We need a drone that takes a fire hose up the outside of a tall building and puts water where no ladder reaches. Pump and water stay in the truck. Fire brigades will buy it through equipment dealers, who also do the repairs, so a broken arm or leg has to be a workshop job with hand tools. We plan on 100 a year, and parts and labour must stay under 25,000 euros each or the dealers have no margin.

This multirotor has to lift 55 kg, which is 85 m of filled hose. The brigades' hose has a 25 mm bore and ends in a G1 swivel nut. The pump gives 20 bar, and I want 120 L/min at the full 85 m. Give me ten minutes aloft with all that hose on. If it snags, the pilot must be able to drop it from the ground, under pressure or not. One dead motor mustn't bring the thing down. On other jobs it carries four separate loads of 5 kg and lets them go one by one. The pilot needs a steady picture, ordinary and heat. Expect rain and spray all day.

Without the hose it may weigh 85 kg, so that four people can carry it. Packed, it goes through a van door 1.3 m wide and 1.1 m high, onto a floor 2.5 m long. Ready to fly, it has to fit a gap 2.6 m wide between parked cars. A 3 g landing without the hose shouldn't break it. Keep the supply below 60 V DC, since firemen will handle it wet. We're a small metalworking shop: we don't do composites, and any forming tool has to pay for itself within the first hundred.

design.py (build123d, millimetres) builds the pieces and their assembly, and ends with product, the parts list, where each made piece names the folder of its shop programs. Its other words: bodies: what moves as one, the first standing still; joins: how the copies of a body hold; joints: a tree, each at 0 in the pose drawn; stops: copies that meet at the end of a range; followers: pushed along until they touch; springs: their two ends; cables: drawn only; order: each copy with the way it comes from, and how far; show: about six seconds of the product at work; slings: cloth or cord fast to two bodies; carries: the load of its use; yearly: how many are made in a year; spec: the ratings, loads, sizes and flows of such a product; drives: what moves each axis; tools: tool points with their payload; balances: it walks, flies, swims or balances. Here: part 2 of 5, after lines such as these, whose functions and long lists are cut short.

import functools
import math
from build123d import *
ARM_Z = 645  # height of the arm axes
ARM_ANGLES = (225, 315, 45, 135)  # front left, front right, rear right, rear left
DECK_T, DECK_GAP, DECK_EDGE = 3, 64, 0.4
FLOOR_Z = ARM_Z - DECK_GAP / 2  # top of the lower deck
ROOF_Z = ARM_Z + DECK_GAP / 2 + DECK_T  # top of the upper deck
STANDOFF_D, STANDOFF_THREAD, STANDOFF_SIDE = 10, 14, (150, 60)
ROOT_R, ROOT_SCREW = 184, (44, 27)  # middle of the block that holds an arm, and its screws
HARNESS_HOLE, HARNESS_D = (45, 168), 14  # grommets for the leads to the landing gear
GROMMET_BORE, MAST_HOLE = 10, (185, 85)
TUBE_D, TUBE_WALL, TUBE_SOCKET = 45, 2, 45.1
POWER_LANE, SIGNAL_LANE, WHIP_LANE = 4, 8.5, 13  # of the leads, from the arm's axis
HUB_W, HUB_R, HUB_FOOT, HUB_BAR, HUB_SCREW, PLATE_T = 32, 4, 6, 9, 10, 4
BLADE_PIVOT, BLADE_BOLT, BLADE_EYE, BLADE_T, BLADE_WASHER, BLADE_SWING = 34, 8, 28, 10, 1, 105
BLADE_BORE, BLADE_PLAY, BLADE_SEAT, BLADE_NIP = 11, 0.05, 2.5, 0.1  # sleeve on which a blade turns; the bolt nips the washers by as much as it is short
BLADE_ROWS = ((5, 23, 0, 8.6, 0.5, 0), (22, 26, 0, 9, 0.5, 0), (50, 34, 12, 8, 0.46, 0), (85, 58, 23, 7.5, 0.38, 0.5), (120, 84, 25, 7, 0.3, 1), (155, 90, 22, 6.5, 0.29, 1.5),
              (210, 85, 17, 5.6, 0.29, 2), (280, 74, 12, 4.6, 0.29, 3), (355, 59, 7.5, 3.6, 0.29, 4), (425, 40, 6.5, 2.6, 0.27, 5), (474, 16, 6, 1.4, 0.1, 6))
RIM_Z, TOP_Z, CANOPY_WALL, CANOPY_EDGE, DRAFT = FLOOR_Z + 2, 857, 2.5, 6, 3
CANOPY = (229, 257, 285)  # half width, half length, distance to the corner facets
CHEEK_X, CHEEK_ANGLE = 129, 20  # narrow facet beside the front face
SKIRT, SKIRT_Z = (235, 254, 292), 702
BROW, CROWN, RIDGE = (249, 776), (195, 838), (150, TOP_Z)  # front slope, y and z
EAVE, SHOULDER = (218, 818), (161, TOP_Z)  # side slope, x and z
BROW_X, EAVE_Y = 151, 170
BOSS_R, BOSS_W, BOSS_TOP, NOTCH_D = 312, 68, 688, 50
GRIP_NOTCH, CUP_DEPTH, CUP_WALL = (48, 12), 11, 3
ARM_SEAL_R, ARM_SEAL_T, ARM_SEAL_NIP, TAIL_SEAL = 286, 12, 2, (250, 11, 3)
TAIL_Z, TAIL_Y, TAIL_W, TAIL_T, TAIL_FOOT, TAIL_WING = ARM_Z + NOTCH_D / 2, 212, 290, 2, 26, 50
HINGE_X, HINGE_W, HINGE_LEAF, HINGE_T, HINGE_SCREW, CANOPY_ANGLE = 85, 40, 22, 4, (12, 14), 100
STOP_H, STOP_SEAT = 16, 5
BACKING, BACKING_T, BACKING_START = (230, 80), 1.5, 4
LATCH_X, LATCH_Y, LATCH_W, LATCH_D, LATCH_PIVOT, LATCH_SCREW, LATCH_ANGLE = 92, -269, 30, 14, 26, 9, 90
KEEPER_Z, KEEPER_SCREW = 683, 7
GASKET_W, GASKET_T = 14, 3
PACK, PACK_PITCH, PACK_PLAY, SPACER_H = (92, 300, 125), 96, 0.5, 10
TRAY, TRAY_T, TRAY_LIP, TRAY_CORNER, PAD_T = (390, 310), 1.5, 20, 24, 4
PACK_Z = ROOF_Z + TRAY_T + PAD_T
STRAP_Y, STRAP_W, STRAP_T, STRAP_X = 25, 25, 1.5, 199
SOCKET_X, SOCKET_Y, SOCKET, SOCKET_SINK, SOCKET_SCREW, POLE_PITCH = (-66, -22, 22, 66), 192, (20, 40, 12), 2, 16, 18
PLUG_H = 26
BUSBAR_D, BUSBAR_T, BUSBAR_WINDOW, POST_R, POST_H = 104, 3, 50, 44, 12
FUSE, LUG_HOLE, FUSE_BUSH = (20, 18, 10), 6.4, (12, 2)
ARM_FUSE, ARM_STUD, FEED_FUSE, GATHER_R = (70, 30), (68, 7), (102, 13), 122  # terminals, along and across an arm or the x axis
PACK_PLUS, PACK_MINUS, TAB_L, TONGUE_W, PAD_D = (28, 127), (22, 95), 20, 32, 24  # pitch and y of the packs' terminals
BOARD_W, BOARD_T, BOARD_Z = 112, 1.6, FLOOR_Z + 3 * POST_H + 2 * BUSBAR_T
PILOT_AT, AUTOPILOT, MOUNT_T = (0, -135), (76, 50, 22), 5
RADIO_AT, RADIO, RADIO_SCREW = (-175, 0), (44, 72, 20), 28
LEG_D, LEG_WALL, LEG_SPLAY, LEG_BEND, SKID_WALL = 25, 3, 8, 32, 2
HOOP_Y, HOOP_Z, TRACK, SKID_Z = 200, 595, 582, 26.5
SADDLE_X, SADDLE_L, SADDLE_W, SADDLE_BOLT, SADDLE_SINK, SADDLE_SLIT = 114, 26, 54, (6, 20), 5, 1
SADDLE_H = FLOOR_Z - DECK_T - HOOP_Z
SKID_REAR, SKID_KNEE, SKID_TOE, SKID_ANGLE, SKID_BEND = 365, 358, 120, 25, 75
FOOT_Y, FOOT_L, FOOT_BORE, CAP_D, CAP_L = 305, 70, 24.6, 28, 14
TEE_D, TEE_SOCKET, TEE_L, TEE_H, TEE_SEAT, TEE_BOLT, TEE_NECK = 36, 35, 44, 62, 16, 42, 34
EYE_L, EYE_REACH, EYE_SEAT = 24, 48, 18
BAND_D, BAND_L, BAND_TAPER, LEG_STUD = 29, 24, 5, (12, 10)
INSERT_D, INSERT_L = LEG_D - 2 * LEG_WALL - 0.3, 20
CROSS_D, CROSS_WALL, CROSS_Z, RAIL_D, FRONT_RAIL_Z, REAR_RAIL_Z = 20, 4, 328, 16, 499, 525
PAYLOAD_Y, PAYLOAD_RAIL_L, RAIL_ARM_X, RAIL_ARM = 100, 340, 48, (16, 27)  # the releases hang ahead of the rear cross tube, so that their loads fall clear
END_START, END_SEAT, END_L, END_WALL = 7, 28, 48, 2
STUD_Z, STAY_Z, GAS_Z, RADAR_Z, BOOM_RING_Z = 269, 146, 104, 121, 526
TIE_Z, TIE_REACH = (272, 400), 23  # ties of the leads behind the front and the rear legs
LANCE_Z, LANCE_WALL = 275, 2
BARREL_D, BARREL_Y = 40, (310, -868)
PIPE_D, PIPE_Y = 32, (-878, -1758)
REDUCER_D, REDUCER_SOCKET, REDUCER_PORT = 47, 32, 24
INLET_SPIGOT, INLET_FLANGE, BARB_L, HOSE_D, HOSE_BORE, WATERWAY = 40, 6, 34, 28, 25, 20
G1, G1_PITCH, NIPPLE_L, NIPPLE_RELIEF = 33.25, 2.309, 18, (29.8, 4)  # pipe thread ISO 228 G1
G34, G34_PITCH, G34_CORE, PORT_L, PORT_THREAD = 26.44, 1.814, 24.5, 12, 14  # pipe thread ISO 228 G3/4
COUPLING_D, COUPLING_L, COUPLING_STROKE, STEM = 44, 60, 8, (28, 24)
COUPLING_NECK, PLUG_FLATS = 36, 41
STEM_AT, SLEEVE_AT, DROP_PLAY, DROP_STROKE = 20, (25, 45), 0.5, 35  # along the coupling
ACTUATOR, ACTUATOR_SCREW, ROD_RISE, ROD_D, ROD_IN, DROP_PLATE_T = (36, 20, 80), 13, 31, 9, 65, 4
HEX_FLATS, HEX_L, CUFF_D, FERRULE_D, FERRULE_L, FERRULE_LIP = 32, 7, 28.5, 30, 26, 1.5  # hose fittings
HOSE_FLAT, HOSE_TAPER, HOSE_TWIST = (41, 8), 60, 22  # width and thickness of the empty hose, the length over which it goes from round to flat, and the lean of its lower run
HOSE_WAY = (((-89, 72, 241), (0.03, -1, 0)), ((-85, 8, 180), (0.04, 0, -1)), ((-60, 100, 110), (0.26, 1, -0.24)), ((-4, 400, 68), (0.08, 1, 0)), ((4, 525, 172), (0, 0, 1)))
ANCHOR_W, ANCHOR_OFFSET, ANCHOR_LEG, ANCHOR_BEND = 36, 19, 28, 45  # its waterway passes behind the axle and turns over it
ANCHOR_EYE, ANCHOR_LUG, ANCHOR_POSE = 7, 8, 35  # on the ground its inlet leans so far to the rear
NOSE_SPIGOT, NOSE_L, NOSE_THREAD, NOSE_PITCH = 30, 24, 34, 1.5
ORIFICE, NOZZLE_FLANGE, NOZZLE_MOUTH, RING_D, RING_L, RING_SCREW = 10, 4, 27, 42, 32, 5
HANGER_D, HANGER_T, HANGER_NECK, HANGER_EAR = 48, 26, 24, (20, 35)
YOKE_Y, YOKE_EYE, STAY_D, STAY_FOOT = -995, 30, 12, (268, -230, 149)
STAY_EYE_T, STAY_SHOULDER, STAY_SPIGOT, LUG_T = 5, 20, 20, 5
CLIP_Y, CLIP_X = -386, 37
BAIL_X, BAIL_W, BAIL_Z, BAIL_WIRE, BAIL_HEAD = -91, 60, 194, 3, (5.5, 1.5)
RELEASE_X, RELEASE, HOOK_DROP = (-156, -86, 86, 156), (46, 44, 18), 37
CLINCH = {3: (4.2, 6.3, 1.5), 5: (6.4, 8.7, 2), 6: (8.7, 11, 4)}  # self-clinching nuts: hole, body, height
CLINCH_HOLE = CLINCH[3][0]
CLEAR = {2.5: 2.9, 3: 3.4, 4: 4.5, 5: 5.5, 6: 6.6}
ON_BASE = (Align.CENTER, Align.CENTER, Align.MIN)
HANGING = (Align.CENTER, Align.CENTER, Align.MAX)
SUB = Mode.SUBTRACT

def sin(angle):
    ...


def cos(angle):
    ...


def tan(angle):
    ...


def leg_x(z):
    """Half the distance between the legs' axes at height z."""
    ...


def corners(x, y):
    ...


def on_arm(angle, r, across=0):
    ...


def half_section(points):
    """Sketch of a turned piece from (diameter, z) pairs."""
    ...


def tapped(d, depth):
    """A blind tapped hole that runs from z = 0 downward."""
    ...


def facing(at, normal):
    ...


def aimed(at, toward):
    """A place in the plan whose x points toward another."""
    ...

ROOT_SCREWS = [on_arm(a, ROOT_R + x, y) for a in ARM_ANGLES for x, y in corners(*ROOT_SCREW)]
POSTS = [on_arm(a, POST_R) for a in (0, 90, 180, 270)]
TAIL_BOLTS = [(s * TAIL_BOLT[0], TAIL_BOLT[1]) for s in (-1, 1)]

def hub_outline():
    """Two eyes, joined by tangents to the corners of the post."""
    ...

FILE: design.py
def make_hub_plate():
    with BuildPart() as plate:
        with BuildSketch():
            add(hub_outline())
            Circle(6, mode=SUB)
            with Locations(*corners(HUB_SCREW, HUB_SCREW)):
                Circle(CLEAR[4] / 2, mode=SUB)
            with GridLocations(2 * BLADE_PIVOT, 0, 2, 1):
                Circle(BLADE_BORE / 2, mode=SUB)
        extrude(amount=PLATE_T)
    return plate.part


def aerofoil(x, chord, angle, thick, ahead, drop, hand):
    """Closed section of the blade; it changes from the oval of the root to a cambered foil."""
    foil = min(x / 75, 1)
    points = []
    for turn in range(-160, 161, 20):
        back = (1 - cos(turn)) / (1 - cos(160))
        half = thick / 2 * sin(turn) * (1 + foil * (0.55 - 1.2 * back))
        y, z = chord * (ahead - back), half + foil * 0.14 * chord * back * (1 - back)
        points.append(Vector(x, hand * (y * cos(angle) - z * sin(angle)), y * sin(angle) + z * cos(angle) - drop))
    return Face(Wire([Edge.make_spline(points, parameters=list(range(len(points)))), Edge.make_line(points[-1], points[0])]))


def make_blade(hand):
    """Hand 1 lifts when it turns counter-clockwise, -1 clockwise. The origin is its pivot."""
    with BuildPart() as blade:
        loft([aerofoil(*row, hand) for row in BLADE_ROWS])
        Cylinder(BLADE_EYE / 2, BLADE_T, rotation=(0, 0, 180))
        Cylinder(BLADE_BORE / 2, BLADE_T, rotation=(0, 0, 180), mode=SUB)
    return blade.part


WASHER_D, WASHER_BORE = BLADE_EYE - 4, BLADE_BORE + 0.3


def make_blade_washer():
    """Soft and slippery, so that the nipped blade holds its place at rest and swings straight as the rotor runs up."""
    with BuildPart() as washer:
        Cylinder(WASHER_D / 2, BLADE_WASHER, align=ON_BASE)
        Hole(WASHER_BORE / 2)
    return washer.part


BLADE_SLEEVE_D, BLADE_SLEEVE_L = BLADE_BORE - BLADE_PLAY, BLADE_SEAT + BLADE_T + 2 * BLADE_WASHER + PLATE_T - BLADE_NIP
BLADE_SLEEVE = [(BLADE_BOLT + 0.2, BLADE_SLEEVE_L), (BLADE_SLEEVE_D - 0.6, BLADE_SLEEVE_L), (BLADE_SLEEVE_D, BLADE_SLEEVE_L - 0.3), (BLADE_SLEEVE_D, 0), (BLADE_BOLT + 0.2, 0)]


def make_blade_sleeve():
    """Plain pivot of a blade, fitted in the hub's bar and in the plate."""
    with BuildPart() as sleeve:
        revolve(half_section(BLADE_SLEEVE), Axis.Z)
    return sleeve.part


# ================================================================ canopy: built at its height over the floor
def leaning(angle, distance):
    """A wall that faces angle and leans in by the draft: a point and the normal."""
    return Vector(*on_arm(angle, distance), RIM_Z), Vector(cos(angle) * cos(DRAFT), sin(angle) * cos(DRAFT), sin(DRAFT))


def facet(a, b, c):
    a, b, c = Vector(a), Vector(b), Vector(c)
    normal = (b - a).cross(c - a).normalized()
    return a, normal if normal.Z > 0 else -normal


def faceted(faces, top, edge, wall):
    """The body under these faces and their mirror images, with rounded edges, less a wall."""
    with BuildPart() as body:
        with Locations((0, 0, top - edge)):
            Box(700, 700, top - RIM_Z + 20, align=HANGING)
        for at, normal in faces:
            for sx, sy in {(1 if abs(normal.X) < 1e-6 else x, 1 if abs(normal.Y) < 1e-6 else y) for x, y in corners(1, 1)}:
                p = at - normal * edge
                split(bisect_by=Plane((sx * p.X, sy * p.Y, p.Z), z_dir=(sx * normal.X, sy * normal.Y, normal.Z)), keep=Keep.BOTTOM)
        offset(amount=edge - wall, kind=Kind.ARC)
    return body.part


def arm_boss(wall):
    """The arch that stands out round an arm's root."""
    r, centre = BOSS_W / 2 - wall, BOSS_TOP - BOSS_W / 2
    at, normal = leaning(0, BOSS_R)
    with BuildPart() as boss:
        with BuildSketch(Plane.YZ.offset(CANOPY[2] - 25)):
            with BuildLine():
                y, z, low = r * cos(DRAFT), centre + r * sin(DRAFT), RIM_Z - 15
                Polyline((y, z), (y + (z - low) * tan(DRAFT), low), (-y - (z - low) * tan(DRAFT), low), (-y, z))
                ThreePointArc((-y, z), (0, centre + r), (y, z))
            make_face()
        extrude(amount=80, dir=(1, 0, 0))
        split(bisect_by=Plane(at - normal * wall, z_dir=normal), keep=Keep.BOTTOM)
        fillet(boss.faces().sort_by(Axis.X)[-1].edges().sort_by(Axis.Z)[1:], CANOPY_EDGE - wall)
    return boss.part


@functools.cache
def canopy_body(wall):
    """The canopy's outer form, or with a wall the room inside it. It runs on below the rim."""
    cheek = leaning(90 - CHEEK_ANGLE, CHEEK_X * sin(CHEEK_ANGLE) + CANOPY[1] * cos(CHEEK_ANGLE))
    walls = lambda size: [leaning(a, d) for a, d in zip((0, 90, 45), size)]
    roof = [facet((0, *BROW), (1, *BROW), (0, *CROWN)), facet((0, *CROWN), (1, *CROWN), (0, *RIDGE)), facet((EAVE[0], 0, EAVE[1]), (EAVE[0], 1, EAVE[1]), (SHOULDER[0], 0, TOP_Z)),
            facet((BROW_X, BROW[0] - 9, BROW[1]), (EAVE[0], EAVE_Y, EAVE[1]), (SHOULDER[0], *RIDGE))]
    with BuildPart() as body:
        add(faceted(walls(CANOPY) + [cheek] + roof, TOP_Z, CANOPY_EDGE, wall))
        add(faceted(walls(SKIRT), SKIRT_Z, 2 * CANOPY_EDGE, wall))
        with PolarLocations(0, 4, 45):
            add(arm_boss(wall))
    return body.part


def on_wall(side, x, z):
    """A place on the canopy's front (-1) or rear (1) wall: z points outward, y up the wall."""
    return Plane((x, side * (CANOPY[1] - (z - RIM_Z) * tan(DRAFT)), z), x_dir=(-side, 0, 0), z_dir=(0, side * cos(DRAFT), sin(DRAFT))).location


KEEPERS = [on_wall(-1, s * LATCH_X, KEEPER_Z) for s in (-1, 1)]
HINGES = [on_wall(1, s * HINGE_X, TAIL_Z) for s in (-1, 1)]
KEEPER_SCREWS = [at * Pos(0, s * KEEPER_SCREW, 0) for at in KEEPERS for s in (-1, 1)]
LEAF_SCREWS = [[at * Pos(s * HINGE_SCREW[0], up * HINGE_SCREW[1], 0) for at in HINGES for s in (-1, 1)] for up in (1, -1)]


def make_canopy():
    with BuildPart() as canopy:
        add(canopy_body(0))
        add(canopy_body(CANOPY_WALL), mode=SUB)
        split(bisect_by=Plane.XY.offset(RIM_Z))
        with BuildSketch(*[Plane((0, 0, ARM_Z), x_dir=(-sin(a), cos(a), 0), z_dir=(cos(a), sin(a), 0)) for a in ARM_ANGLES]):
            with Locations((0, -30)):
                SlotCenterToCenter(60, NOTCH_D, rotation=90)
        extrude(amount=BOSS_R + 5, mode=SUB)
        with Locations((0, -CANOPY[1], RIM_Z)):
            Box(GRIP_NOTCH[0], 20, 2 * GRIP_NOTCH[1], mode=SUB)  # finger notch
        with Locations((0, TAIL_Y, TAIL_Z + 1)):
            Box(600, 100, 100, align=(Align.CENTER, Align.MIN, Align.MAX), mode=SUB)  # room for the tail panel
        with Locations(*KEEPER_SCREWS, *LEAF_SCREWS[0]):
            Hole(CLEAR[3] / 2, 6)
    return canopy.part


def make_grip_cup():
    """Shuts the finger notch from inside and stands on the gasket; z = 0 is the wall's inner face."""
    width, height = GRIP_NOTCH
    with BuildPart() as cup:
        with Locations((0, 0.6, 0)):
            Box(width + 2 * CUP_WALL, height + CUP_WALL, CUP_DEPTH, align=(Align.CENTER, Align.MIN, Align.MAX))
            Box(width, height, CUP_DEPTH - CUP_WALL, align=(Align.CENTER, Align.MIN, Align.MAX), mode=SUB)
    return cup.part


def make_arm_seal():
    """Foam collar on a stub, which fills the canopy's arch down to the gasket."""
    r, centre, low = BOSS_W / 2 - CANOPY_WALL + ARM_SEAL_NIP, BOSS_TOP - BOSS_W / 2 - ARM_Z, FLOOR_Z + GASKET_T - ARM_Z
    x, y = r * cos(DRAFT), centre + r * sin(DRAFT)
    with BuildPart() as seal:
        with BuildSketch():
            with BuildLine():
                Polyline((x, y), (x + (y - low) * tan(DRAFT), low), (-x - (y - low) * tan(DRAFT), low), (-x, y))
                ThreePointArc((-x, y), (0, centre + r), (x, y))
            make_face()
            Circle(TUBE_SOCKET / 2, mode=SUB)
        extrude(amount=ARM_SEAL_T)
    return seal.part


def make_tail_seal():
    """Foam strip behind the seam between tail panel and canopy."""
    with BuildPart() as seal:
        Box(*TAIL_SEAL, align=ON_BASE)
    return seal.part


TAIL_RISE = (TAIL_Z - 1 - RIM_Z) / cos(DRAFT)  # of the panel's face, from the height of the rim
TAIL_LOW = 2 * TAIL_T * tan((90 + DRAFT) / 2) - (RIM_Z - FLOOR_Z) / cos(DRAFT)  # where the foot's bend begins
TAIL_BEND_Y = CANOPY[1] + (RIM_Z - FLOOR_Z - 2 * TAIL_T) * tan(DRAFT) - 2 * TAIL_T / cos(DRAFT)  # axis of that bend
TAIL_NUTS = [(s * HINGE_X + k * HINGE_SCREW[0], TAIL_RISE + 1 / cos(DRAFT) - HINGE_SCREW[1]) for s in (-1, 1) for k in (-1, 1)]
SWITCH_DROP, SWITCH_HOLE = 28, 12.3


def make_tail_panel():
    """Closes the canopy between the rear arms and carries its hinges."""
    t, low = TAIL_T, TAIL_LOW
    with BuildPart() as panel:
        with BuildSketch(Plane.XY.offset(-t)):
            with Locations((0, low)):
                Rectangle(TAIL_W, TAIL_RISE - low, align=(Align.CENTER, Align.MIN))
            with Locations((0, TAIL_RISE - SWITCH_DROP)):
                Circle(SWITCH_HOLE / 2, mode=SUB)
        extrude(amount=t)
        foot = panel.faces().sort_by(Axis.Y)[0]
        revolve(foot, Axis((0, low, -2 * t), (1, 0, 0)), 90 + DRAFT)
        flange = Plane((0, low, -2 * t), x_dir=(1, 0, 0), z_dir=(0, -cos(DRAFT), -sin(DRAFT))).offset(t)
        with BuildSketch(flange):
            Rectangle(TAIL_W, TAIL_FOOT - 2 * t, align=(Align.CENTER, Align.MAX))
            with Locations(*[(x, y - TAIL_BEND_Y) for x, y in TAIL_BOLTS]):
                Circle(CLEAR[4] / 2, mode=SUB)
        extrude(amount=t)
        for s in (-1, 1):
            side = Plane((s * TAIL_W / 2, (low + 2 + TAIL_RISE) / 2, -t / 2), x_dir=(0, 1, 0), z_dir=(s, 0, 0))
            hinge = Axis((s * TAIL_W / 2, 0, -2 * t), (0, s, 0))
            edge = Face.make_rect(TAIL_RISE - low - 2, t, side)
            revolve(edge, hinge, 45)
            extrude(edge.rotate(hinge, 45), TAIL_WING, dir=(s, 0, -1))
        cut_faces = [face for face in panel.faces().filter_by(GeomType.PLANE) if 2 * face.area < t * face.outer_wire().length]
        chamfer([edge for face in cut_faces for edge in face.edges().filter_by(GeomType.LINE) if edge.length > 5 * t and edge.center().Y > low + 3], 0.3)  # deburred by hand
        with Locations(*TAIL_NUTS):
            Hole(CLINCH_HOLE / 2, t)
    return panel.part


def make_backing_plate():
    """Spreads the hinges' torque over the canopy's rear wall."""
    with BuildPart() as plate:
        with BuildSketch():
            with Locations((0, BACKING_START + BACKING[1] / 2)):
                RectangleRounded(*BACKING, 8)
            with Locations(*[(s * HINGE_X + k * HINGE_SCREW[0], HINGE_SCREW[1]) for s in (-1, 1) for k in (-1, 1)]):
                Circle(CLEAR[3] / 2, mode=SUB)
        extrude(amount=BACKING_T)
    return plate.part


def make_hinge_leaf(up):
    """Half of a friction hinge, the upper (1) or the lower (-1)"""
    with BuildPart() as leaf:
        with Locations((0, up * (HINGE_LEAF + HINGE_T + 0.5) / 2, 0)):
            Box(HINGE_W, HINGE_LEAF - HINGE_T - 0.5, HINGE_T, align=ON_BASE)
        for x, width in ((0, 19.6),) if up > 0 else ((-15, 10), (15, 10)):
            with Locations((x, 0, HINGE_T)):
                Cylinder(HINGE_T, width, rotation=(0, 90, 0))
            with Locations((x, up * 2.5, 0)):
                Box(width, 5, HINGE_T, align=ON_BASE)
        with Locations((0, 0, HINGE_T)):
            Cylinder(2.03 if up > 0 else 2, HINGE_W, rotation=(0, 90, 0), mode=SUB if up > 0 else Mode.ADD)
        with Locations(*[(s * HINGE_SCREW[0], up * HINGE_SCREW[1], HINGE_T) for s in (-1, 1)]):
            Hole(1.5 if up > 0 else CLEAR[3] / 2, HINGE_T)
    return leaf.part


def make_hinge_stop():
    """Lies on a hinge's lower leaf; the open upper leaf rests on its slanted face. The origin is the pin"""
    slope = tan(CANOPY_ANGLE - 90)
    with BuildPart() as stop:
        with BuildSketch(Plane.YZ):
            Polygon((-HINGE_LEAF, 0), (-5, 0), (-5, 5), (-6 * slope, 6), (-STOP_H * slope, STOP_H), (-9, STOP_H), (-HINGE_LEAF, STOP_SEAT), align=None)
        extrude(amount=HINGE_W / 2, both=True)
        with Locations(*[(s * HINGE_SCREW[0], -HINGE_SCREW[1], STOP_H) for s in (-1, 1)]):
            CounterBoreHole(CLEAR[3] / 2, 3.25, STOP_H - STOP_SEAT)
    return stop.part


def make_latch_base():
    with BuildPart() as base:
        with BuildSketch(Plane.XZ):
            Polygon((-LATCH_W / 2, 0), (LATCH_W / 2, 0), (LATCH_W / 2 - 1, 34), (-LATCH_W / 2 + 1, 34), align=None)
        extrude(amount=LATCH_D / 2, both=True)
        with Locations((0, 0, LATCH_PIVOT - 6)):
            Box(20.6, LATCH_D, 20, align=ON_BASE, mode=SUB)
        with Locations((0, 0, LATCH_PIVOT)):
            Cylinder(2, 24, rotation=(0, 90, 0))
        with Locations(*[facing((s * LATCH_SCREW, 0, 0), (0, 0, -1)) for s in (-1, 1)]):
            add(tapped(4, 9), mode=SUB)
    return base.part


def make_latch_strap():
    """Rubber draw strap whose window is stretched over the keeper; the origin is its pivot."""
    top = KEEPER_Z - FLOOR_Z - LATCH_PIVOT
    with BuildPart() as strap:
        with BuildSketch(Plane.YZ):
            with BuildLine():
                Polyline((-6, 0), (-6, 20), (-1, 30), (1, top + 8), (-2, top + 14), (2, top + 14), (6, top + 8), (6, 0))
                ThreePointArc((6, 0), (0, -6), (-6, 0))
            make_face()
            Circle(2.05, mode=SUB)
        extrude(amount=10, both=True)
        with Locations((0, 0, top)):
            Box(12.4, 30, 9, mode=SUB)
    return strap.part


def make_latch_keeper():
    with BuildPart() as keeper:
        with BuildSketch():
            RectangleRounded(20, 26, 3)
        extrude(amount=5)
        with BuildSketch(Plane.YZ):
            Polygon((-3.5, 5), (4, 5), (3.7, 15.5), (4.4, 16.3), (2.4, 22), (-3.5, 22), align=None)
        extrude(amount=6, both=True)
        with Locations(*[facing((0, s * KEEPER_SCREW, 0), (0, 0, -1)) for s in (-1, 1)]):
            Hole(1.5, 4.5)  # M3
    return keeper.part


# ================================================================ supply and avionics
TRAY_HOLES = [(x, y) for x, y in ROOT_SCREWS if math.hypot(x, y) < ROOT_R]


def make_battery_tray():
    """Also the lid of the service opening."""
    t, (width, length) = TRAY_T, TRAY
    with BuildPart() as tray:
        with BuildSketch():
            Rectangle(width - 2 * t, length - 2 * t)
            with Locations(*corners(*STANDOFF_SIDE)):
                Circle(CLEAR[5] / 2, mode=SUB)
            with Locations(*TRAY_HOLES):
                Circle(6, mode=SUB)
            with Locations(*corners(width / 2, length / 2)):
                Rectangle(2 * TRAY_CORNER, 2 * TRAY_CORNER, mode=SUB)
        extrude(amount=t)
        for angle, reach, lip in ((0, width, length), (90, length, width), (180, width, length), (270, length, width)):
            with BuildSketch(Plane((0, 0, 0), x_dir=(cos(angle), sin(angle), 0), z_dir=(sin(angle), -cos(angle), 0))):
                with Locations((reach / 2 - t, 2 * t)):
                    Circle(2 * t)
                    Circle(t, mode=SUB)
                    Rectangle(2 * t, 2 * t, align=(Align.MIN, Align.MAX), mode=Mode.INTERSECT)
                with Locations((reach / 2, 2 * t)):
                    Rectangle(t, TRAY_LIP - 2 * t, align=(Align.MIN, Align.MIN))
            extrude(amount=lip / 2 - TRAY_CORNER, both=True)
    return tray.part


def make_battery_pad():
    with BuildPart() as pad:
        with BuildSketch():
            RectangleRounded(TRAY[0] - 50, TRAY[1] - 4, 10)
            with Locations(*corners(*STANDOFF_SIDE), *TRAY_HOLES):
                Circle(6, mode=SUB)
        extrude(amount=PAD_T)
    return pad.part


def make_pack_spacer():
    """Foam frame that keeps the packs apart and off the tray's lips, and yields to a swollen one."""
    with BuildPart() as spacer:
        with BuildSketch():
            RectangleRounded(TRAY[0] - PACK_PLAY, TRAY[1] - PACK_PLAY, 4)
            with GridLocations(PACK_PITCH, 0, 4, 1):
                Rectangle(PACK[0], PACK[1] + 2 * PACK_PLAY, mode=SUB)
        extrude(amount=SPACER_H)
    return spacer.part


def make_battery():
    with BuildPart() as pack:
        Box(*PACK, align=ON_BASE)
        fillet(pack.edges().filter_by(Axis.Y), 4)
        with Locations((0, -PACK[1] / 2, PACK[2] - 30)):
            Box(60, 16, 22, mode=SUB)  # grip
    return pack.part


def make_battery_strap():
    """Runs over the packs, down through the upper deck and back under it."""
    half, top = (3 * PACK_PITCH + PACK[0]) / 2, PACK_Z + PACK[2] - ROOF_Z
    side = STRAP_X - STRAP_T / 2
    with BuildPart() as strap:
        with BuildSketch(Plane.XZ):
            inside = Polygon((side, -DECK_T), (side, TRAY_LIP), (half, top), (-half, top), (-side, TRAY_LIP), (-side, -DECK_T), align=None)
            offset(amount=STRAP_T, kind=Kind.INTERSECTION)
            add(inside, mode=SUB)
        extrude(amount=STRAP_W / 2, both=True)
        with Locations((PACK_PITCH, 0, top + STRAP_T)):
            Box(36, STRAP_W + 6, 6, align=ON_BASE)  # cam buckle
    return strap.part


def make_battery_socket():
    with BuildPart() as socket:
        with Locations((0, 0, -SOCKET_SINK)):
            Box(*SOCKET[:2], SOCKET[2] + SOCKET_SINK, align=ON_BASE)
        with BuildSketch():
            RectangleRounded(2 * SOCKET_SCREW + 8, SOCKET[1] + 4, 3)
            with GridLocations(2 * SOCKET_SCREW, 0, 2, 1):
                Circle(CLEAR[3] / 2, mode=SUB)
        extrude(amount=3)
        with Locations((0, 0, SOCKET[2])):
            with GridLocations(0, POLE_PITCH, 1, 2):
                Hole(6, 11)
    return socket.part


def make_battery_plug():
    with BuildPart() as plug:
        Box(SOCKET[0], SOCKET[1], PLUG_H, align=ON_BASE)
        chamfer(plug.edges().filter_by(Axis.Z).group_by(Axis.Y)[0], 3)
        with GridLocations(0, POLE_PITCH, 1, 2):
            Cylinder(6, 10, align=HANGING)
    return plug.part


def arm_terminals(along, aside):
    return [aimed(on_arm(a, along, s * aside), on_arm(a, GATHER_R, s * POWER_LANE)) for a in ARM_ANGLES for s in (1, -1)]


def pack_terminals(pitch, y, pole):
    return [aimed(((k - 1.5) * pitch, y), (x, SOCKET_Y + pole * POLE_PITCH / 2)) for k, x in enumerate(SOCKET_X)]


# Terminals in the plan, x along the lead: eight for the controllers and two for the power board on each bar, then four for the packs
FUSED = arm_terminals(*ARM_FUSE) + [Pos(FEED_FUSE[0], s * FEED_FUSE[1]) for s in (1, -1)]
RETURNS = arm_terminals(*ARM_STUD) + [Pos(ARM_STUD[0], s * ARM_STUD[1]) for s in (1, -1)]
PACKS_PLUS, PACKS_MINUS = pack_terminals(*PACK_PLUS, 1), pack_terminals(*PACK_MINUS, -1)


def bar_middle(pitch, y, neck):
    """Ring of a busbar, with the tab for the packs' lugs behind it."""
    with BuildSketch() as sketch:
        Circle(BUSBAR_D / 2)
        Rectangle(neck, y, align=(Align.CENTER, Align.MIN))
        with Locations((0, y)):
            RectangleRounded(3 * pitch + TAB_L, TAB_L, 5)
    return sketch.sketch


def make_plus_busbar():
    """The lower bar. Each lead that leaves it is bolted on over a fuse."""
    with BuildPart() as bar:
        with BuildSketch():
            add(bar_middle(*PACK_PLUS, 2 * TONGUE_W))
            for at in FUSED:
                SlotCenterPoint(tuple(at.position / 2)[:2], tuple(at.position)[:2], PAD_D)
            Circle(BUSBAR_WINDOW / 2, mode=SUB)
            with Locations(*POSTS):
                Circle(CLEAR[4] / 2, mode=SUB)
            with Locations(*FUSED):
                Circle(CLINCH[5][0] / 2, mode=SUB)
            with Locations(*PACKS_PLUS):
                Circle(CLINCH[6][0] / 2, mode=SUB)
        extrude(amount=BUSBAR_T)
    return bar.part


def make_minus_busbar():
    """The upper bar; its tongues stand between the fuses and beyond the power board."""
    with BuildPart() as bar:
        with BuildSketch():
            add(bar_middle(*PACK_MINUS, TONGUE_W))
            for angle in (0, *ARM_ANGLES):
                RectangleRounded(ARM_STUD[0] + TAB_L / 2, TONGUE_W, 5, rotation=angle, align=(Align.MIN, Align.CENTER))
            Circle(BUSBAR_WINDOW / 2, mode=SUB)
            with Locations(*POSTS):
                Circle(CLEAR[4] / 2, mode=SUB)
            with Locations(*RETURNS, *PACKS_MINUS):
                Circle(CLINCH[6][0] / 2, mode=SUB)
        extrude(amount=BUSBAR_T)
    return bar.part


def barrel_z(lug):
    return lug[0] / 2 + 0.2


def make_lug(lug):
    """Crimped tube lug for M6, whose barrel points along x."""
    d, t, width, reach = lug
    with BuildPart() as part:
        with BuildSketch():
            Circle(width / 2)
            Rectangle(width / 2 + 4, width, align=(Align.MIN, Align.CENTER))
            Circle(LUG_HOLE / 2, mode=SUB)
        extrude(amount=t)
        with Locations(facing((reach, 0, barrel_z(lug)), (1, 0, 0))):
            Cylinder(d / 2, reach - width / 2 - 2, align=HANGING)
    return part.part


def make_fuse():
    """Cube fuse that is clamped between the bar and a lug."""
    with BuildPart() as fuse:
        with BuildSketch():
            RectangleRounded(*FUSE[:2], 3)
            Circle(LUG_HOLE / 2, mode=SUB)
        extrude(amount=FUSE[2])
    return fuse.part


def make_fuse_bush():
    """Keeps the screw from bridging its fuse."""
    (d, h), shank = FUSE_BUSH, LUG_HOLE - 0.2
    with BuildPart() as bush:
        revolve(half_section([(5.1, h), (d, h), (d, 0), (shank, 0), (shank, -FUSE[2] - 0.5), (5.1, -FUSE[2] - 0.5)]), Axis.Z)
    return bush.part


def make_post():
    with BuildPart() as post:
        with BuildSketch():
            RegularPolygon(4, 6, major_radius=False)
        extrude(amount=POST_H)
        Cylinder(2, 8, align=HANGING)
        with Locations((0, 0, POST_H)):
            Hole(2, 8)
    return post.part


def make_power_board():
    with BuildPart() as board:
        with BuildSketch():
            RegularPolygon(BOARD_W / 2, 8, major_radius=False, rotation=22.5)
            with Locations(*POSTS):
                Circle(2.15, mode=SUB)
        extrude(amount=BOARD_T)
    return board.part


def make_flight_controller():
    with BuildPart() as unit:
        with BuildSketch():
            RectangleRounded(*AUTOPILOT[:2], 4)
        extrude(amount=AUTOPILOT[2] - 8)
        Box(38, 38, AUTOPILOT[2], align=ON_BASE)  # inertial units
        chamfer(unit.edges().group_by(Axis.Z)[-1], 2)
    return unit.part


def make_soft_mount():
    with BuildPart() as mount:
        with BuildSketch():
            RectangleRounded(*AUTOPILOT[:2], 4)
            RectangleRounded(AUTOPILOT[0] - 24, AUTOPILOT[1] - 24, 4, mode=SUB)
        extrude(amount=MOUNT_T)
    return mount.part


def make_radio():
    with BuildPart() as radio:
        Box(*RADIO, align=ON_BASE)
        with Locations((0, 0, RADIO[2])):
            with GridLocations(6, 0, 6, 1):
                Box(3, RADIO[1], 4, align=HANGING, mode=SUB)
        with Locations(*[facing((0, s * RADIO_SCREW, 0), (0, 0, -1)) for s in (-1, 1)]):
            Hole(2, 8)
    return radio.part


def make_arming_switch():
    with BuildPart() as switch:
        revolve(half_section([(0, -20), (10, -20), (10, -14), (12, -14), (12, 0), (15, 0), (14, 2), (9, 2), (9, 5), (0, 5)]), Axis.Z)
    return switch.part


def make_grommet():
    with BuildPart() as grommet:
        revolve(half_section([(GROMMET_BORE, -1.5), (16, -1.5), (16, 0), (HARNESS_D, 0), (HARNESS_D, DECK_T), (18, DECK_T), (18, DECK_T + 1.5), (GROMMET_BORE, DECK_T + 1.5)]), Axis.Z)
    return grommet.part


# ================================================================ landing gear
def on_leg(side, y, z):
    """A place on a leg's axis: z runs up the leg, x outward."""
    return Pos(0, y, 0) * Rot(0, 0, 0 if side > 0 else 180) * Pos(leg_x(z), 0, z) * Rot(0, -LEG_SPLAY, 0)


LEG_END_Z = SKID_Z + TEE_SEAT * cos(LEG_SPLAY)
TEE_BOLT_Z = SKID_Z + TEE_BOLT * cos(LEG_SPLAY)
BOTH = lambda bolt, *heights: [(s, z, 0, bolt) for z in heights for s in (-1, 1)]
# side, height, turn and size of each bolt through a leg
FRONT_HOLES = BOTH(5, FRONT_RAIL_Z, CROSS_Z) + BOTH(4, STAY_Z, TEE_BOLT_Z) + [(1, GAS_Z, 0, 5), (-1, BOOM_RING_Z, 0, 4)]

REAR_HOLES = BOTH(5, REAR_RAIL_Z, CROSS_Z, STUD_Z) + BOTH(4, TEE_BOLT_Z) + [(1, RADAR_Z, 90, 5)]


def make_hoop(holes):
    """A pair of legs bent from one annealed stainless tube, which bears the tight shoulders; at its height over the floor."""
    with BuildPart() as hoop:
        with BuildLine(Plane.XZ) as path:
            FilletPolyline((-leg_x(LEG_END_Z), LEG_END_Z), (-leg_x(HOOP_Z), HOOP_Z), (leg_x(HOOP_Z), HOOP_Z), (leg_x(LEG_END_Z), LEG_END_Z), radius=LEG_BEND)
        with BuildSketch(Plane(on_leg(-1, 0, LEG_END_Z))):
            Circle(LEG_D / 2)
            Circle(LEG_D / 2 - LEG_WALL, mode=SUB)
        sweep(path=path.wire())
        for side, z, turn, bolt in holes:
            with Locations(on_leg(side, 0, z) * Rot(0, 0, turn) * Rot(0, 90, 0)):
                Cylinder(CLEAR[bolt] / 2, LEG_D + 4, mode=SUB)
    return hoop.part


def make_front_hoop():
    return make_hoop(FRONT_HOLES)


def make_rear_hoop():
    return make_hoop(REAR_HOLES)


def make_saddle():
    """Two of these clamp a hoop, whose axis is z."""
    with BuildPart() as saddle:
        with BuildSketch() as face:
            with Locations((0, SADDLE_H)):
                Rectangle(SADDLE_W, SADDLE_H - SADDLE_SLIT / 2, align=(Align.CENTER, Align.MAX))
            fillet(face.vertices().group_by(Axis.Y)[-1], 1)
            Circle(LEG_D / 2, mode=SUB)
        extrude(amount=SADDLE_L / 2, both=True)
        along, aside = SADDLE_BOLT
        with Locations(*[facing((x, SADDLE_H, z), (0, 1, 0)) for x, z in ((aside, along), (-aside, along), (aside, -along))]):
            CounterBoreHole(CLEAR[5] / 2, 4.75, SADDLE_SINK)
        with Locations(facing((-aside, SADDLE_H, -along), (0, 1, 0))):
            Hole(2.5)  # M5
    return saddle.part


EYE_Y = -HOOP_Y - (TEE_L + EYE_L) / 2
TOE = Pos(0, -SKID_KNEE - SKID_TOE * cos(SKID_ANGLE), SKID_TOE * sin(SKID_ANGLE)) * Rot(90 - SKID_ANGLE, 0, 0)


def make_skid():
    with BuildPart() as skid:
        with BuildLine(Plane.YZ) as path:
            FilletPolyline((SKID_REAR, 0), (-SKID_KNEE, 0), (TOE.position.Y, TOE.position.Z), radius=SKID_BEND)
        with BuildSketch(Plane.XZ.offset(-SKID_REAR)):
            Circle(LEG_D / 2)
            Circle(LEG_D / 2 - SKID_WALL, mode=SUB)
        sweep(path=path.wire())
        with Locations(Pos(0, HOOP_Y, 0) * Rot(0, 90, 0), Pos(0, -HOOP_Y, 0) * Rot(0, 90, 0), Pos(0, EYE_Y, 0)):
            Cylinder(CLEAR[5] / 2, LEG_D + 4, mode=SUB)
    return skid.part


def make_foot_tee():
    """Joins a leg to a skid; the origin lies on the skid's axis and x points outward."""
    leg = Rot(0, -LEG_SPLAY, 0)
    bolt = leg * Pos(0, 0, TEE_BOLT) * Rot(0, 90, 0)
    socket = [(0, 0), (TEE_SOCKET, 0), (TEE_SOCKET, TEE_SEAT + 6), (BAND_D, TEE_NECK), (BAND_D, TEE_H - BAND_TAPER), (BAND_D - 1.5, TEE_H), (0, TEE_H)]
    with BuildPart() as tee:
        Cylinder(TEE_D / 2, TEE_L, rotation=(90, 0, 0))
        revolve(leg * half_section(socket), Axis(leg))
        Cylinder(6, TEE_D + 1, rotation=(0, 90, 0))
        with Locations(leg * Pos(0, 0, TEE_H)):
            CounterSinkHole(LEG_D / 2 + 0.15, LEG_D / 2 + 0.45, TEE_H - TEE_SEAT, 90)
        with Locations(*[facing((0, s * TEE_L / 2, 0), (0, s, 0)) for s in (-1, 1)]):
            CounterSinkHole(LEG_D / 2 + 0.15, LEG_D / 2 + 0.9, TEE_L / 2, 90)
        Cylinder(CLEAR[5] / 2, TEE_D + 2, rotation=(0, 90, 0), mode=SUB)
        with Locations(bolt):
            Cylinder(CLEAR[4] / 2, TEE_D, mode=SUB)
    return tee.part


def make_skid_eye():
    """Holds the bottom tube on a skid; x points to the other skid."""
    with BuildPart() as eye:
        Cylinder(TEE_D / 2, EYE_L, rotation=(90, 0, 0))
        with Locations(Rot(0, 90, 0)):
            Cylinder(EYE_L / 2 - 0.1, EYE_REACH, align=ON_BASE)
        Cylinder(6, TEE_D + 1)
        with Locations(facing((EYE_REACH, 0, 0), (1, 0, 0))):
            Hole(CROSS_D / 2 + 0.1, EYE_REACH - EYE_SEAT)
        with Locations(*[facing((0, s * EYE_L / 2, 0), (0, s, 0)) for s in (-1, 1)]):
            CounterSinkHole(LEG_D / 2 + 0.15, LEG_D / 2 + 0.9, EYE_L / 2, 90)
        Hole(CLEAR[5] / 2)
    return eye.part


def make_foot():
    with BuildPart() as foot:
        Cylinder(SKID_Z, FOOT_L)
        fillet(foot.edges().filter_by(GeomType.CIRCLE), 5)
        Hole(FOOT_BORE / 2)
    return foot.part


def make_skid_cap():
    with BuildPart() as cap:
        with Locations((0, 0, 2)):
            Cylinder(CAP_D / 2, CAP_L, align=HANGING)
        fillet(cap.edges().sort_by(Axis.Z)[-1], 1.5)
        Cylinder(FOOT_BORE / 2, CAP_L, align=HANGING, mode=SUB)
    return cap.part


def make_lead_tie():
    """Holds a lead off a leg, toward y."""
    with BuildPart() as tie:
        with BuildSketch():
            Circle(LEG_D / 2 + 1)
            Rectangle(3, TIE_REACH, align=(Align.CENTER, Align.MIN))
            with Locations((0, TIE_REACH)):
                Circle(3)
                Circle(1.6, mode=SUB)
            Circle(LEG_D / 2, mode=SUB)
        extrude(amount=2.5, both=True)
    return tie.part


LEG_INSERT = [(0, INSERT_L / 2), (INSERT_D - 2, INSERT_L / 2), (INSERT_D, INSERT_L / 2 - 1), (INSERT_D, -INSERT_L / 2), (0, -INSERT_L / 2)]


def make_leg_insert():
    """Bonded inside a leg, where it keeps a cross tube's screw from crushing the wall."""
    with BuildPart() as insert:
        revolve(half_section(LEG_INSERT), Axis.Z)
        Cylinder(CLEAR[6] / 2, LEG_D, rotation=(0, 90, 0), mode=SUB)
    return insert.part


def leg_band():
    """Thin ring of a bracket before it is bored; it runs out toward the leg at both ends."""
    half = [(0, BAND_L / 2), (BAND_D - 1.5, BAND_L / 2), (BAND_D, BAND_L / 2 - BAND_TAPER)]
    with BuildPart() as band:
        revolve(half_section(half + [(d, -z) for d, z in half[::-1]]), Axis.Z)
    return band.part


def make_leg_stud():
    """Stands on the inner side of a rear leg, as a seat for accessories."""
    d, length = LEG_STUD
    with BuildPart() as stud:
        Cylinder(d / 2, length, align=ON_BASE)
        chamfer(stud.edges().sort_by(Axis.Z)[-1], 1)
        Hole(2.5)  # M5
    return stud.part


def end_section(d):
    outside = d + 2 * END_WALL
    return [(0, END_START), (outside, END_START), (outside, END_L - 0.5), (outside - 1, END_L), (d + 0.9, END_L), (d + 0.1, END_L - 0.4), (d + 0.1, END_SEAT), (0, END_SEAT)]


def make_tube_end(d):
    """Socket of a cross tube along z, coped to a leg whose axis passes through the origin."""
    leg = Rot(0, LEG_SPLAY, 0)
    with BuildPart() as end:
        revolve(half_section(end_section(d)), Axis.Z)
        with Locations(leg):
            Cylinder(LEG_D / 2, 60, rotation=(0, 90, 0), mode=SUB)
            Cylinder(2.5, END_SEAT + 3, align=ON_BASE, mode=SUB)  # M5
    return end.part


def make_cross_tube_end():
    return make_tube_end(CROSS_D)


def make_rail_end():
    return make_tube_end(RAIL_D)


def span(z):
    """Length of a cross tube between its two sockets."""
    return round(2 * (leg_x(z) - END_SEAT) - 0.6)


def make_tube(d, wall, length, bolt=0):
    with BuildPart() as tube:
        Cylinder(d / 2, length)
        Hole(d / 2 - wall)
        if bolt:
            Cylinder(CLEAR[bolt] / 2, d, rotation=(90, 0, 0), mode=SUB)
    return tube.part


def make_cross_tube():
    return make_tube(CROSS_D, CROSS_WALL, span(CROSS_Z), 4)


def make_rear_rail():
    with BuildPart() as rail:
        add(make_tube(CROSS_D, 2, span(REAR_RAIL_Z)))
        with Locations(*[(0, 0, s * RAIL_ARM_X) for s in (-1, 1)]):
            Cylinder(CLEAR[4] / 2, CROSS_D + 2, rotation=(0, 90, 0), mode=SUB)
    return rail.part


def make_payload_rail():
    """Carries the four releases, level with the rear rail."""
    return make_tube(CROSS_D, 2, PAYLOAD_RAIL_L)


def make_rail_plug():
    """Shuts an end of the payload rail."""
    with BuildPart() as plug:
        revolve(half_section([(0, 2), (CROSS_D - 2, 2), (CROSS_D, 1), (CROSS_D, 0), (CROSS_D - 3.6, 0), (CROSS_D - 3.6, -9), (CROSS_D - 5, -10), (0, -10)]), Axis.Z)
    return plug.part


def make_rail_arm():
    """Holds the payload rail ahead of the rear rail, which is z and to which it is bonded and bolted."""
    (width, height), reach = RAIL_ARM, HOOP_Y - PAYLOAD_Y
    with BuildPart() as arm:
        with BuildSketch():
            with Locations((0, -reach / 2)):
                RectangleRounded(height, reach + height, 8)
                SlotOverall(reach - height - 6, height - 10, rotation=90, mode=SUB)
            with Locations((0, 0), (0, -reach)):
                Circle(CROSS_D / 2 + 0.05, mode=SUB)
        extrude(amount=width / 2, both=True)
        Cylinder(CLEAR[4] / 2, height, rotation=(0, 90, 0), mode=SUB)
    return arm.part


def make_front_rail():
    return make_tube(RAIL_D, 2, span(FRONT_RAIL_Z))


def make_bottom_tube():
    return make_tube(CROSS_D, 2, TRACK - 2 * EYE_SEAT)


# ================================================================ water path: z runs forward
def make_lance_barrel():
    return make_tube(BARREL_D, LANCE_WALL, BARREL_Y[0] - BARREL_Y[1])


def make_lance_pipe():
    return make_tube(PIPE_D, LANCE_WALL, PIPE_Y[0] - PIPE_Y[1])


REDUCER_STEP = BARREL_Y[1] - PIPE_Y[0]
REDUCER_OUTSIDE = [(REDUCER_D - 2, -REDUCER_SOCKET), (REDUCER_D, 1 - REDUCER_SOCKET), (REDUCER_D, REDUCER_STEP), (PIPE_D + 7, REDUCER_STEP + 6), (PIPE_D + 7, REDUCER_STEP + REDUCER_SOCKET - 1), (PIPE_D + 5, REDUCER_STEP + REDUCER_SOCKET)]
REDUCER_FRONT = [(PIPE_D + 1.1, REDUCER_STEP + REDUCER_SOCKET), (PIPE_D + 0.1, REDUCER_STEP + REDUCER_SOCKET - 0.5), (PIPE_D + 0.1, REDUCER_STEP), (PIPE_D - 2 * LANCE_WALL, REDUCER_STEP)]
REDUCER_REAR = [(BARREL_D - 2 * LANCE_WALL, 0), (BARREL_D + 0.1, 0), (BARREL_D + 0.1, 0.5 - REDUCER_SOCKET), (BARREL_D + 1.1, -REDUCER_SOCKET)]
BARREL_BORE, PIPE_BORE = BARREL_D - 2 * LANCE_WALL, PIPE_D - 2 * LANCE_WALL
INLET_D = BARREL_D - 0.4  # it passes the hangers, so that the lance is drawn out whole
INLET_SPIGOT_SIDE = [(INLET_D, -INLET_FLANGE), (INLET_D, 0), (BARREL_BORE - 0.1, 0), (BARREL_BORE - 0.1, INLET_SPIGOT - 0.5), (BARREL_BORE - 1.1, INLET_SPIGOT)]
INLET_BORE = [(BARREL_BORE - 5, INLET_SPIGOT), (WATERWAY, 0), (WATERWAY, -INLET_FLANGE - NIPPLE_L)]
NOSE_OUTSIDE = [(PIPE_BORE - 1.1, -NOSE_SPIGOT), (PIPE_BORE - 0.1, 0.5 - NOSE_SPIGOT), (PIPE_BORE - 0.1, 0), (PIPE_D - 0.5, 0), (PIPE_D - 0.5, NOSE_L - 14), (NOSE_THREAD, NOSE_L - 12.75), (NOSE_THREAD, NOSE_L - 1.25), (NOSE_THREAD - 2.5, NOSE_L)]
NOSE_BORE = 24
NOZZLE_GROOVE = (20.8, -7, -4.3)  # for an O-ring 20 x 2
NOZZLE_OUTSIDE = [(NOSE_BORE - 2.1, -14), (NOSE_BORE - 0.1, -12), (NOSE_BORE - 0.1, NOZZLE_GROOVE[1]), NOZZLE_GROOVE[:2], NOZZLE_GROOVE[::2], (NOSE_BORE - 0.1, NOZZLE_GROOVE[2]), (NOSE_BORE - 0.1, 0),
                  (NOSE_THREAD - 2.5, 0), (NOSE_THREAD - 2.5, NOZZLE_FLANGE), (NOZZLE_MOUTH + 1.8, NOZZLE_FLANGE), (NOZZLE_MOUTH + 1.8, NOZZLE_FLANGE + 4)]
NOZZLE_INSIDE = [(NOZZLE_MOUTH, NOZZLE_FLANGE + 4), (NOZZLE_MOUTH - 4, 2), (ORIFICE, 2), (ORIFICE, -2), (NOSE_BORE - 5, -14)]
RING_START = NOSE_L + NOZZLE_FLANGE + 4 - RING_L
RING_OUTSIDE = [(RING_D - 1, RING_START), (RING_D, RING_START + 0.5), (RING_D, RING_START + RING_L - 2), (RING_D - 4, RING_START + RING_L)]
RING_INSIDE = [(NOZZLE_MOUTH + 2, RING_START + RING_L), (NOZZLE_MOUTH + 2, NOSE_L + NOZZLE_FLANGE), (NOSE_THREAD + 0.5, NOSE_L + NOZZLE_FLANGE), (NOSE_THREAD + 0.5, NOSE_L), (NOSE_THREAD, NOSE_L), (NOSE_THREAD, RING_START)]


def nipple(z):
    """Outline of a G1 male thread that runs down from a shoulder at z; it begins at the sealing face."""
    relief, width = NIPPLE_RELIEF
    return [(G1 - 3.2, z - NIPPLE_L), (G1, z - NIPPLE_L + 1.6), (G1, z - width), (relief, z - width), (relief, z)]


def barb(z):
    """Outline of a tail for the hose that runs up from a shoulder at z; it begins at the tip."""
    tip = z + FERRULE_LIP + BARB_L
    return [(HOSE_BORE - 1.5, tip), (HOSE_BORE + 0.8, tip - 5), (HOSE_BORE + 0.8, tip - 6), (HOSE_BORE, tip - 9), (HOSE_BORE, z)]


def make_reducer():
    with BuildPart() as reducer:
        revolve(half_section(REDUCER_OUTSIDE + REDUCER_FRONT + REDUCER_REAR), Axis.Z)
        with Locations(facing((0, REDUCER_D / 2, -REDUCER_PORT), (0, 1, 0))):
            Hole(1.5, 5)  # M3, port for the adhesive
    return reducer.part


def make_inlet():
    """Carries a G1 thread for the drop coupling."""
    with BuildPart() as inlet:
        revolve(half_section(INLET_SPIGOT_SIDE + INLET_BORE + nipple(-INLET_FLANGE)), Axis.Z)
    return inlet.part


def make_lance_nose():
    """Carries the M34 x 1.5 thread for the nozzle ring."""
    with BuildPart() as nose:
        revolve(half_section(NOSE_OUTSIDE + [(NOSE_BORE + 1, NOSE_L), (NOSE_BORE, NOSE_L - 1.5), (NOSE_BORE, -NOSE_SPIGOT)]), Axis.Z)
    return nose.part


def make_nozzle():
    with BuildPart() as nozzle:
        revolve(half_section(NOZZLE_OUTSIDE + NOZZLE_INSIDE), Axis.Z)
    return nozzle.part


def make_nozzle_ring():
    """Union nut, M34 x 1.5, with a lock screw."""
    with BuildPart() as ring:
        revolve(half_section(RING_OUTSIDE + RING_INSIDE), Axis.Z)
        with Locations(facing((0, RING_D / 2, RING_SCREW), (0, 1, 0))):
            Hole(2, 8)  # M4
    return ring.part


def make_o_ring():
    with BuildPart() as ring:
        Torus(11, 1)
    return ring.part


def make_lance_hanger():
    """Slit clamp round the lance, which hangs from a cross tube."""
    rise = CROSS_Z - LANCE_Z
    with BuildPart() as hanger:
        with BuildSketch() as face:
            Circle(HANGER_D / 2)
            Rectangle(HANGER_NECK, rise + CROSS_D / 2 + 3, align=(Align.CENTER, Align.MIN))
            Rectangle(*HANGER_EAR, align=(Align.CENTER, Align.MAX))
            fillet([v for v in face.vertices() if abs(math.hypot(v.X, v.Y) - HANGER_D / 2) < 0.01 and abs(v.Y) > 1], 6)
            Circle(BARREL_D / 2, mode=SUB)
            Rectangle(2, HANGER_EAR[1], align=(Align.CENTER, Align.MAX), mode=SUB)
        extrude(amount=HANGER_T / 2, both=True)
        with Locations((0, rise, 0)):
            Cylinder(CROSS_D / 2 + 0.05, HANGER_D, rotation=(0, 90, 0), mode=SUB)
            Hole(CLEAR[4] / 2)
        with Locations((0, 5 - HANGER_EAR[1], 0)):
            Cylinder(2, HANGER_EAR[0], rotation=(0, 90, 0), mode=SUB)  # M4 in the far ear
            Cylinder(CLEAR[4] / 2, HANGER_EAR[0], rotation=(0, 90, 0), align=ON_BASE, mode=SUB)
    return hanger.part


STAY_HEAD = Vector(YOKE_EYE, YOKE_Y, LANCE_Z)
STAY_RUN = Vector(STAY_FOOT) - STAY_HEAD
STAY_TILT = math.degrees(math.atan2(STAY_RUN.Z, STAY_RUN.Y))  # of the plane in which both stays lie
STAY_L = STAY_RUN.length - 2 * STAY_SHOULDER
STAY_END = [(0, -6), (STAY_D - 3, -6), (STAY_D, -4.5), (STAY_D, STAY_SHOULDER), (STAY_D - 3.1, STAY_SHOULDER), (STAY_D - 3.1, STAY_SHOULDER + STAY_SPIGOT - 0.5), (STAY_D - 4.1, STAY_SHOULDER + STAY_SPIGOT), (0, STAY_SHOULDER + STAY_SPIGOT)]
STAY_FLAT = 11


def make_stay():
    return make_tube(STAY_D, 1.5, STAY_L)


def make_stay_end():
    with BuildPart() as end:
        revolve(half_section(STAY_END), Axis.Z)
        with Locations(*[(s * (STAY_EYE_T + STAY_D) / 2, 0, STAY_FLAT) for s in (-1, 1)]):
            Box(STAY_D, 2 * STAY_D, 30, align=HANGING, mode=SUB)
        Cylinder(CLEAR[4] / 2, STAY_D, rotation=(0, 90, 0), mode=SUB)
    return end.part


def make_stay_yoke():
    """Slit collar on the lance with a lug for each stay; y runs along the lance."""
    lugs = Plane(Rot(STAY_TILT, 0, 0)).offset(-STAY_EYE_T / 2)
    with BuildPart() as yoke:
        Cylinder(PIPE_D / 2 + 3.5, 22, rotation=(90, 0, 0))
        with BuildSketch(lugs):
            SlotCenterToCenter(2 * YOKE_EYE, 14)
        extrude(amount=-LUG_T)
        Box(14, 14, PIPE_D / 2 + 13, align=HANGING)
        Cylinder(PIPE_D / 2, 30, rotation=(90, 0, 0), mode=SUB)
        Box(2, 30, 40, align=HANGING, mode=SUB)
        with Locations((0, 0, -PIPE_D / 2 - 8)):
            Cylinder(CLEAR[4] / 2, 14, rotation=(0, 90, 0), mode=SUB)
        with Locations(lugs):
            with GridLocations(2 * YOKE_EYE, 0, 2, 1):
                Hole(CLEAR[4] / 2, LUG_T + 1)
    return yoke.part


def make_stay_bracket(side):
    """Ring on a front leg with the lug of a stay; the origin lies on the leg's axis."""
    leg = Rot(0, -LEG_SPLAY, 0)
    lug = Plane(Pos(Vector(STAY_FOOT) - Vector(leg_x(STAY_Z), -HOOP_Y, STAY_Z)) * Rot(STAY_TILT, 0, 0)).offset(-STAY_EYE_T / 2)
    with BuildPart() as bracket:
        with Locations(leg):
            add(leg_band())
        with BuildSketch(lug):
            SlotCenterPoint((3, 10), (6, 20), 16)
        extrude(amount=-LUG_T)
        with Locations(lug):
            Hole(CLEAR[4] / 2, LUG_T + 1)
        with Locations(leg):
            Cylinder(LEG_D / 2 + 0.15, 2 * BAND_L, mode=SUB)
            Cylinder(CLEAR[4] / 2, BAND_D + 2, rotation=(0, 90, 0), mode=SUB)
        if side < 0:
            mirror(about=Plane.YZ, mode=Mode.REPLACE)
    return bracket.part


def make_left_stay_bracket():
    return make_stay_bracket(-1)


def make_right_stay_bracket():
    return make_stay_bracket(1)


def make_stay_clip():
    """Holds the two stays along the lance when they are unbolted for transport."""
    with BuildPart() as clip:
        with BuildSketch():
            Circle(BARREL_D / 2 + 2)
            Rectangle(2 * CLIP_X - STAY_D, 3)
            with GridLocations(2 * CLIP_X, 0, 2, 1):
                Circle(STAY_D / 2 + 1.5)
            for s in (-1, 1):
                for k in (-1, 1):
                    SlotCenterPoint((s * (CLIP_X + 6.5), k * 6.5), (s * (CLIP_X + 9), k * 8), 1.6)
            with GridLocations(2 * CLIP_X, 0, 2, 1):
                Circle(STAY_D / 2, mode=SUB)
            with GridLocations(2 * CLIP_X + 12, 0, 2, 1):
                Rectangle(12, STAY_D - 2.5, mode=SUB)
            Circle(BARREL_D / 2 + 0.1, mode=SUB)
        extrude(amount=6, both=True)
    return clip.part


BAIL_TOP = CROSS_Z - HOOK_DROP
THREAD_DEPTH = NIPPLE_L - DROP_PLATE_T  # of the coupling's G1 thread, down to its gasket
BAIL = Pos(BAIL_X, HOOP_Y, BAIL_TOP)
AXLE = Pos(BAIL_X, HOOP_Y, BAIL_Z)
ANCHOR = AXLE * Rot(ANCHOR_POSE, 0, 0)
KNEE = Pos(0, ANCHOR_OFFSET, ANCHOR_OFFSET * tan(ANCHOR_BEND / 2))
ANCHOR_PORTS = [KNEE * Rot(turn, 0, 0) * Pos(0, 0, ANCHOR_LEG) for turn in (180, ANCHOR_BEND)]  # z outward
SUPPLY, OUTLET = (ANCHOR * port for port in ANCHOR_PORTS)
COUPLING = Plane((0, BARREL_Y[0] + INLET_FLANGE + DROP_PLATE_T, LANCE_Z), x_dir=(-1, 0, 0), z_dir=(0, 1, 0)).location  # z to the rear, y up
HOSE_SOCKET = COUPLING * Pos(0, 0, COUPLING_L)
DRAWBAR = COUPLING * Pos(0, ROD_RISE, -DROP_PLATE_T)  # face of the actuator
HOSE_ENDS = [fitting * Pos(0, 0, HEX_L + FERRULE_LIP) for fitting in (HOSE_SOCKET, OUTLET)]
PORT_CORE, ANCHOR_BORE = PORT_THREAD + 5.5, ANCHOR_LEG + 5


def hose_section(at, heading, flat, wall):
    """Outline of the hose, or with a wall of its bore, between round (0) and flat (1)."""
    width, thick = (HOSE_D + (size - HOSE_D) * flat - 2 * wall for size in HOSE_FLAT)
    wide = Vector(1, 0, tan(HOSE_TWIST) * max(heading.Y, 0) ** 2)
    plane = Plane(at, x_dir=wide - heading * heading.dot(wide), z_dir=heading)
    rise = lambda turn: math.copysign(math.sqrt(1 - abs(cos(turn)) ** (2 + 8 * flat ** 2)), sin(turn))
    points = [plane.from_local_coords((width / 2 * cos(turn), thick / 2 * rise(turn))) for turn in range(0, 360, 18)]
    return Face(Wire([Edge.make_spline(points, periodic=True, parameters=list(range(len(points) + 1)))]))


def make_hose():
    """Lay-flat tail from the anchor to the lance, empty as it hangs on the ground. It is charged only aloft, where its metre of length
    swells round and opens into one turn of about R150. It bears none of the long hose's weight."""
    end, start = (Plane(at) for at in HOSE_ENDS)
    marks = [(start.offset(BARB_L).origin, start.z_dir), *[(Vector(at), Vector(heading).normalized()) for at, heading in HOSE_WAY], (end.offset(BARB_L).origin, -end.z_dir)]
    with BuildLine() as path:
        for (a, leaves), (b, arrives) in zip(marks, marks[1:]):
            reach = 0.4 * (b - a).length
            Bezier(a, a + leaves * reach, b - arrives * reach, b)
    loop = path.wire()
    flatness = lambda u: sin(90 * min(min(u, 1 - u) * loop.length / HOSE_TAPER, 1)) ** 2
    stations = [(loop @ u, loop % u, flatness(u)) for u in (k / 40 for k in range(41))]
    bore = [(start.offset(BARB_L - 1).origin, start.z_dir, 0), *stations[1:-1], (end.offset(BARB_L - 1).origin, -end.z_dir, 0)]
    with BuildPart() as hose:
        loft([hose_section(*at, 0) for at in stations])
        loft([hose_section(*at, (HOSE_D - HOSE_BORE) / 2) for at in bore], mode=SUB)
        with BuildSketch(start, end):
            Circle(CUFF_D / 2)
            Circle(HOSE_BORE / 2 - 0.1, mode=SUB)
        extrude(amount=BARB_L)
    return hose.part


def make_hose_anchor():
    """Elbow that swings on the bail's axle, which is x, and bears the long hose."""
    half = ANCHOR_W / 2
    inlet, outlet = ([(port * Pos(0, s * half, 0)).position for s in (1, -1)] for port in ANCHOR_PORTS)
    back = KNEE.position * (1 + half / ANCHOR_OFFSET)
    crook = KNEE.position * -ANCHOR_LUG / ANCHOR_OFFSET
    with BuildPart() as anchor:
        with BuildSketch(Plane.YZ) as side:
            Polygon(*[(p.Y, p.Z) for p in (*inlet, back, *outlet, crook)], align=None)
            for corner, radius in ((back, half), (crook, ANCHOR_LUG)):
                fillet(side.vertices().sort_by_distance((corner.Y, corner.Z, 0))[0], radius)
            Circle(ANCHOR_EYE / 2, mode=SUB)
        extrude(amount=half, both=True)
        with Locations(*ANCHOR_PORTS):
            CounterBoreHole(G34_CORE / 2, G34 / 2, PORT_THREAD, PORT_CORE)
            Cylinder(WATERWAY / 2, ANCHOR_BORE, align=HANGING, mode=SUB)
    return anchor.part


def make_fitting(stem, length, end, flats=HEX_FLATS):
    """Straight hose fitting: a stem of this size behind z = 0, a hexagon, and the outline of its other end, which begins at the tip."""
    with BuildPart() as fitting:
        with BuildSketch():
            RegularPolygon(flats / 2, 6, major_radius=False, rotation=30)
            Circle(WATERWAY / 2, mode=SUB)
        extrude(amount=HEX_L)
        revolve(half_section([(stem, 0), (stem, 0.5 - length), (stem - 1, -length), (WATERWAY, -length), (WATERWAY, end[0][1]), *end]), Axis.Z)
    return fitting.part


def make_hose_coupling():
    """Double nipple, ISO 228 G3/4 to G1, on which the long hose's swivel nut seals with its gasket."""
    return make_fitting(G34, PORT_L, [(d, -z) for d, z in nipple(-HEX_L)], HEX_FLATS + 2)


def make_anchor_barb():
    return make_fitting(G34, PORT_L, barb(HEX_L))


def make_coupling_plug():
    """Fixed half of the quick coupling, on the lance's inlet."""
    with BuildPart() as plug:
        with BuildSketch():
            RegularPolygon(PLUG_FLATS / 2, 6, major_radius=False)
        extrude(amount=STEM_AT)
        Cylinder((STEM[0] - 0.05) / 2, STEM_AT + STEM[1], align=ON_BASE)
        chamfer(plug.edges().sort_by(Axis.Z)[-1], 0.5)
        with Locations(Rot(180, 0, 0)):
            CounterBoreHole(WATERWAY / 2, G1 / 2, THREAD_DEPTH)
    return plug.part


def make_coupling_socket():
    """On the hose tail."""
    mouth, floor, collar = (z - COUPLING_L for z in (STEM_AT, STEM_AT + STEM[1], SLEEVE_AT[1] + COUPLING_STROKE))
    tail = barb(HEX_L)
    with BuildPart() as socket:
        revolve(half_section([(STEM[0], mouth), (STEM[0], floor), (WATERWAY, floor), (WATERWAY, tail[0][1]), *tail,
                              (COUPLING_NECK, HEX_L), (COUPLING_D, 0), (COUPLING_D, collar), (COUPLING_NECK, collar), (COUPLING_NECK, mouth)]), Axis.Z)
    return socket.part


def make_coupling_sleeve():
    """Sprung toward the lance. Pushed toward the hose, it frees the balls and then meets the socket's collar."""
    start, end = SLEEVE_AT
    with BuildPart() as sleeve:
        with Locations((0, 0, start)):
            Cylinder(COUPLING_D / 2, end - start, align=ON_BASE)
        Hole(COUPLING_NECK / 2 + 0.05)
    return sleeve.part
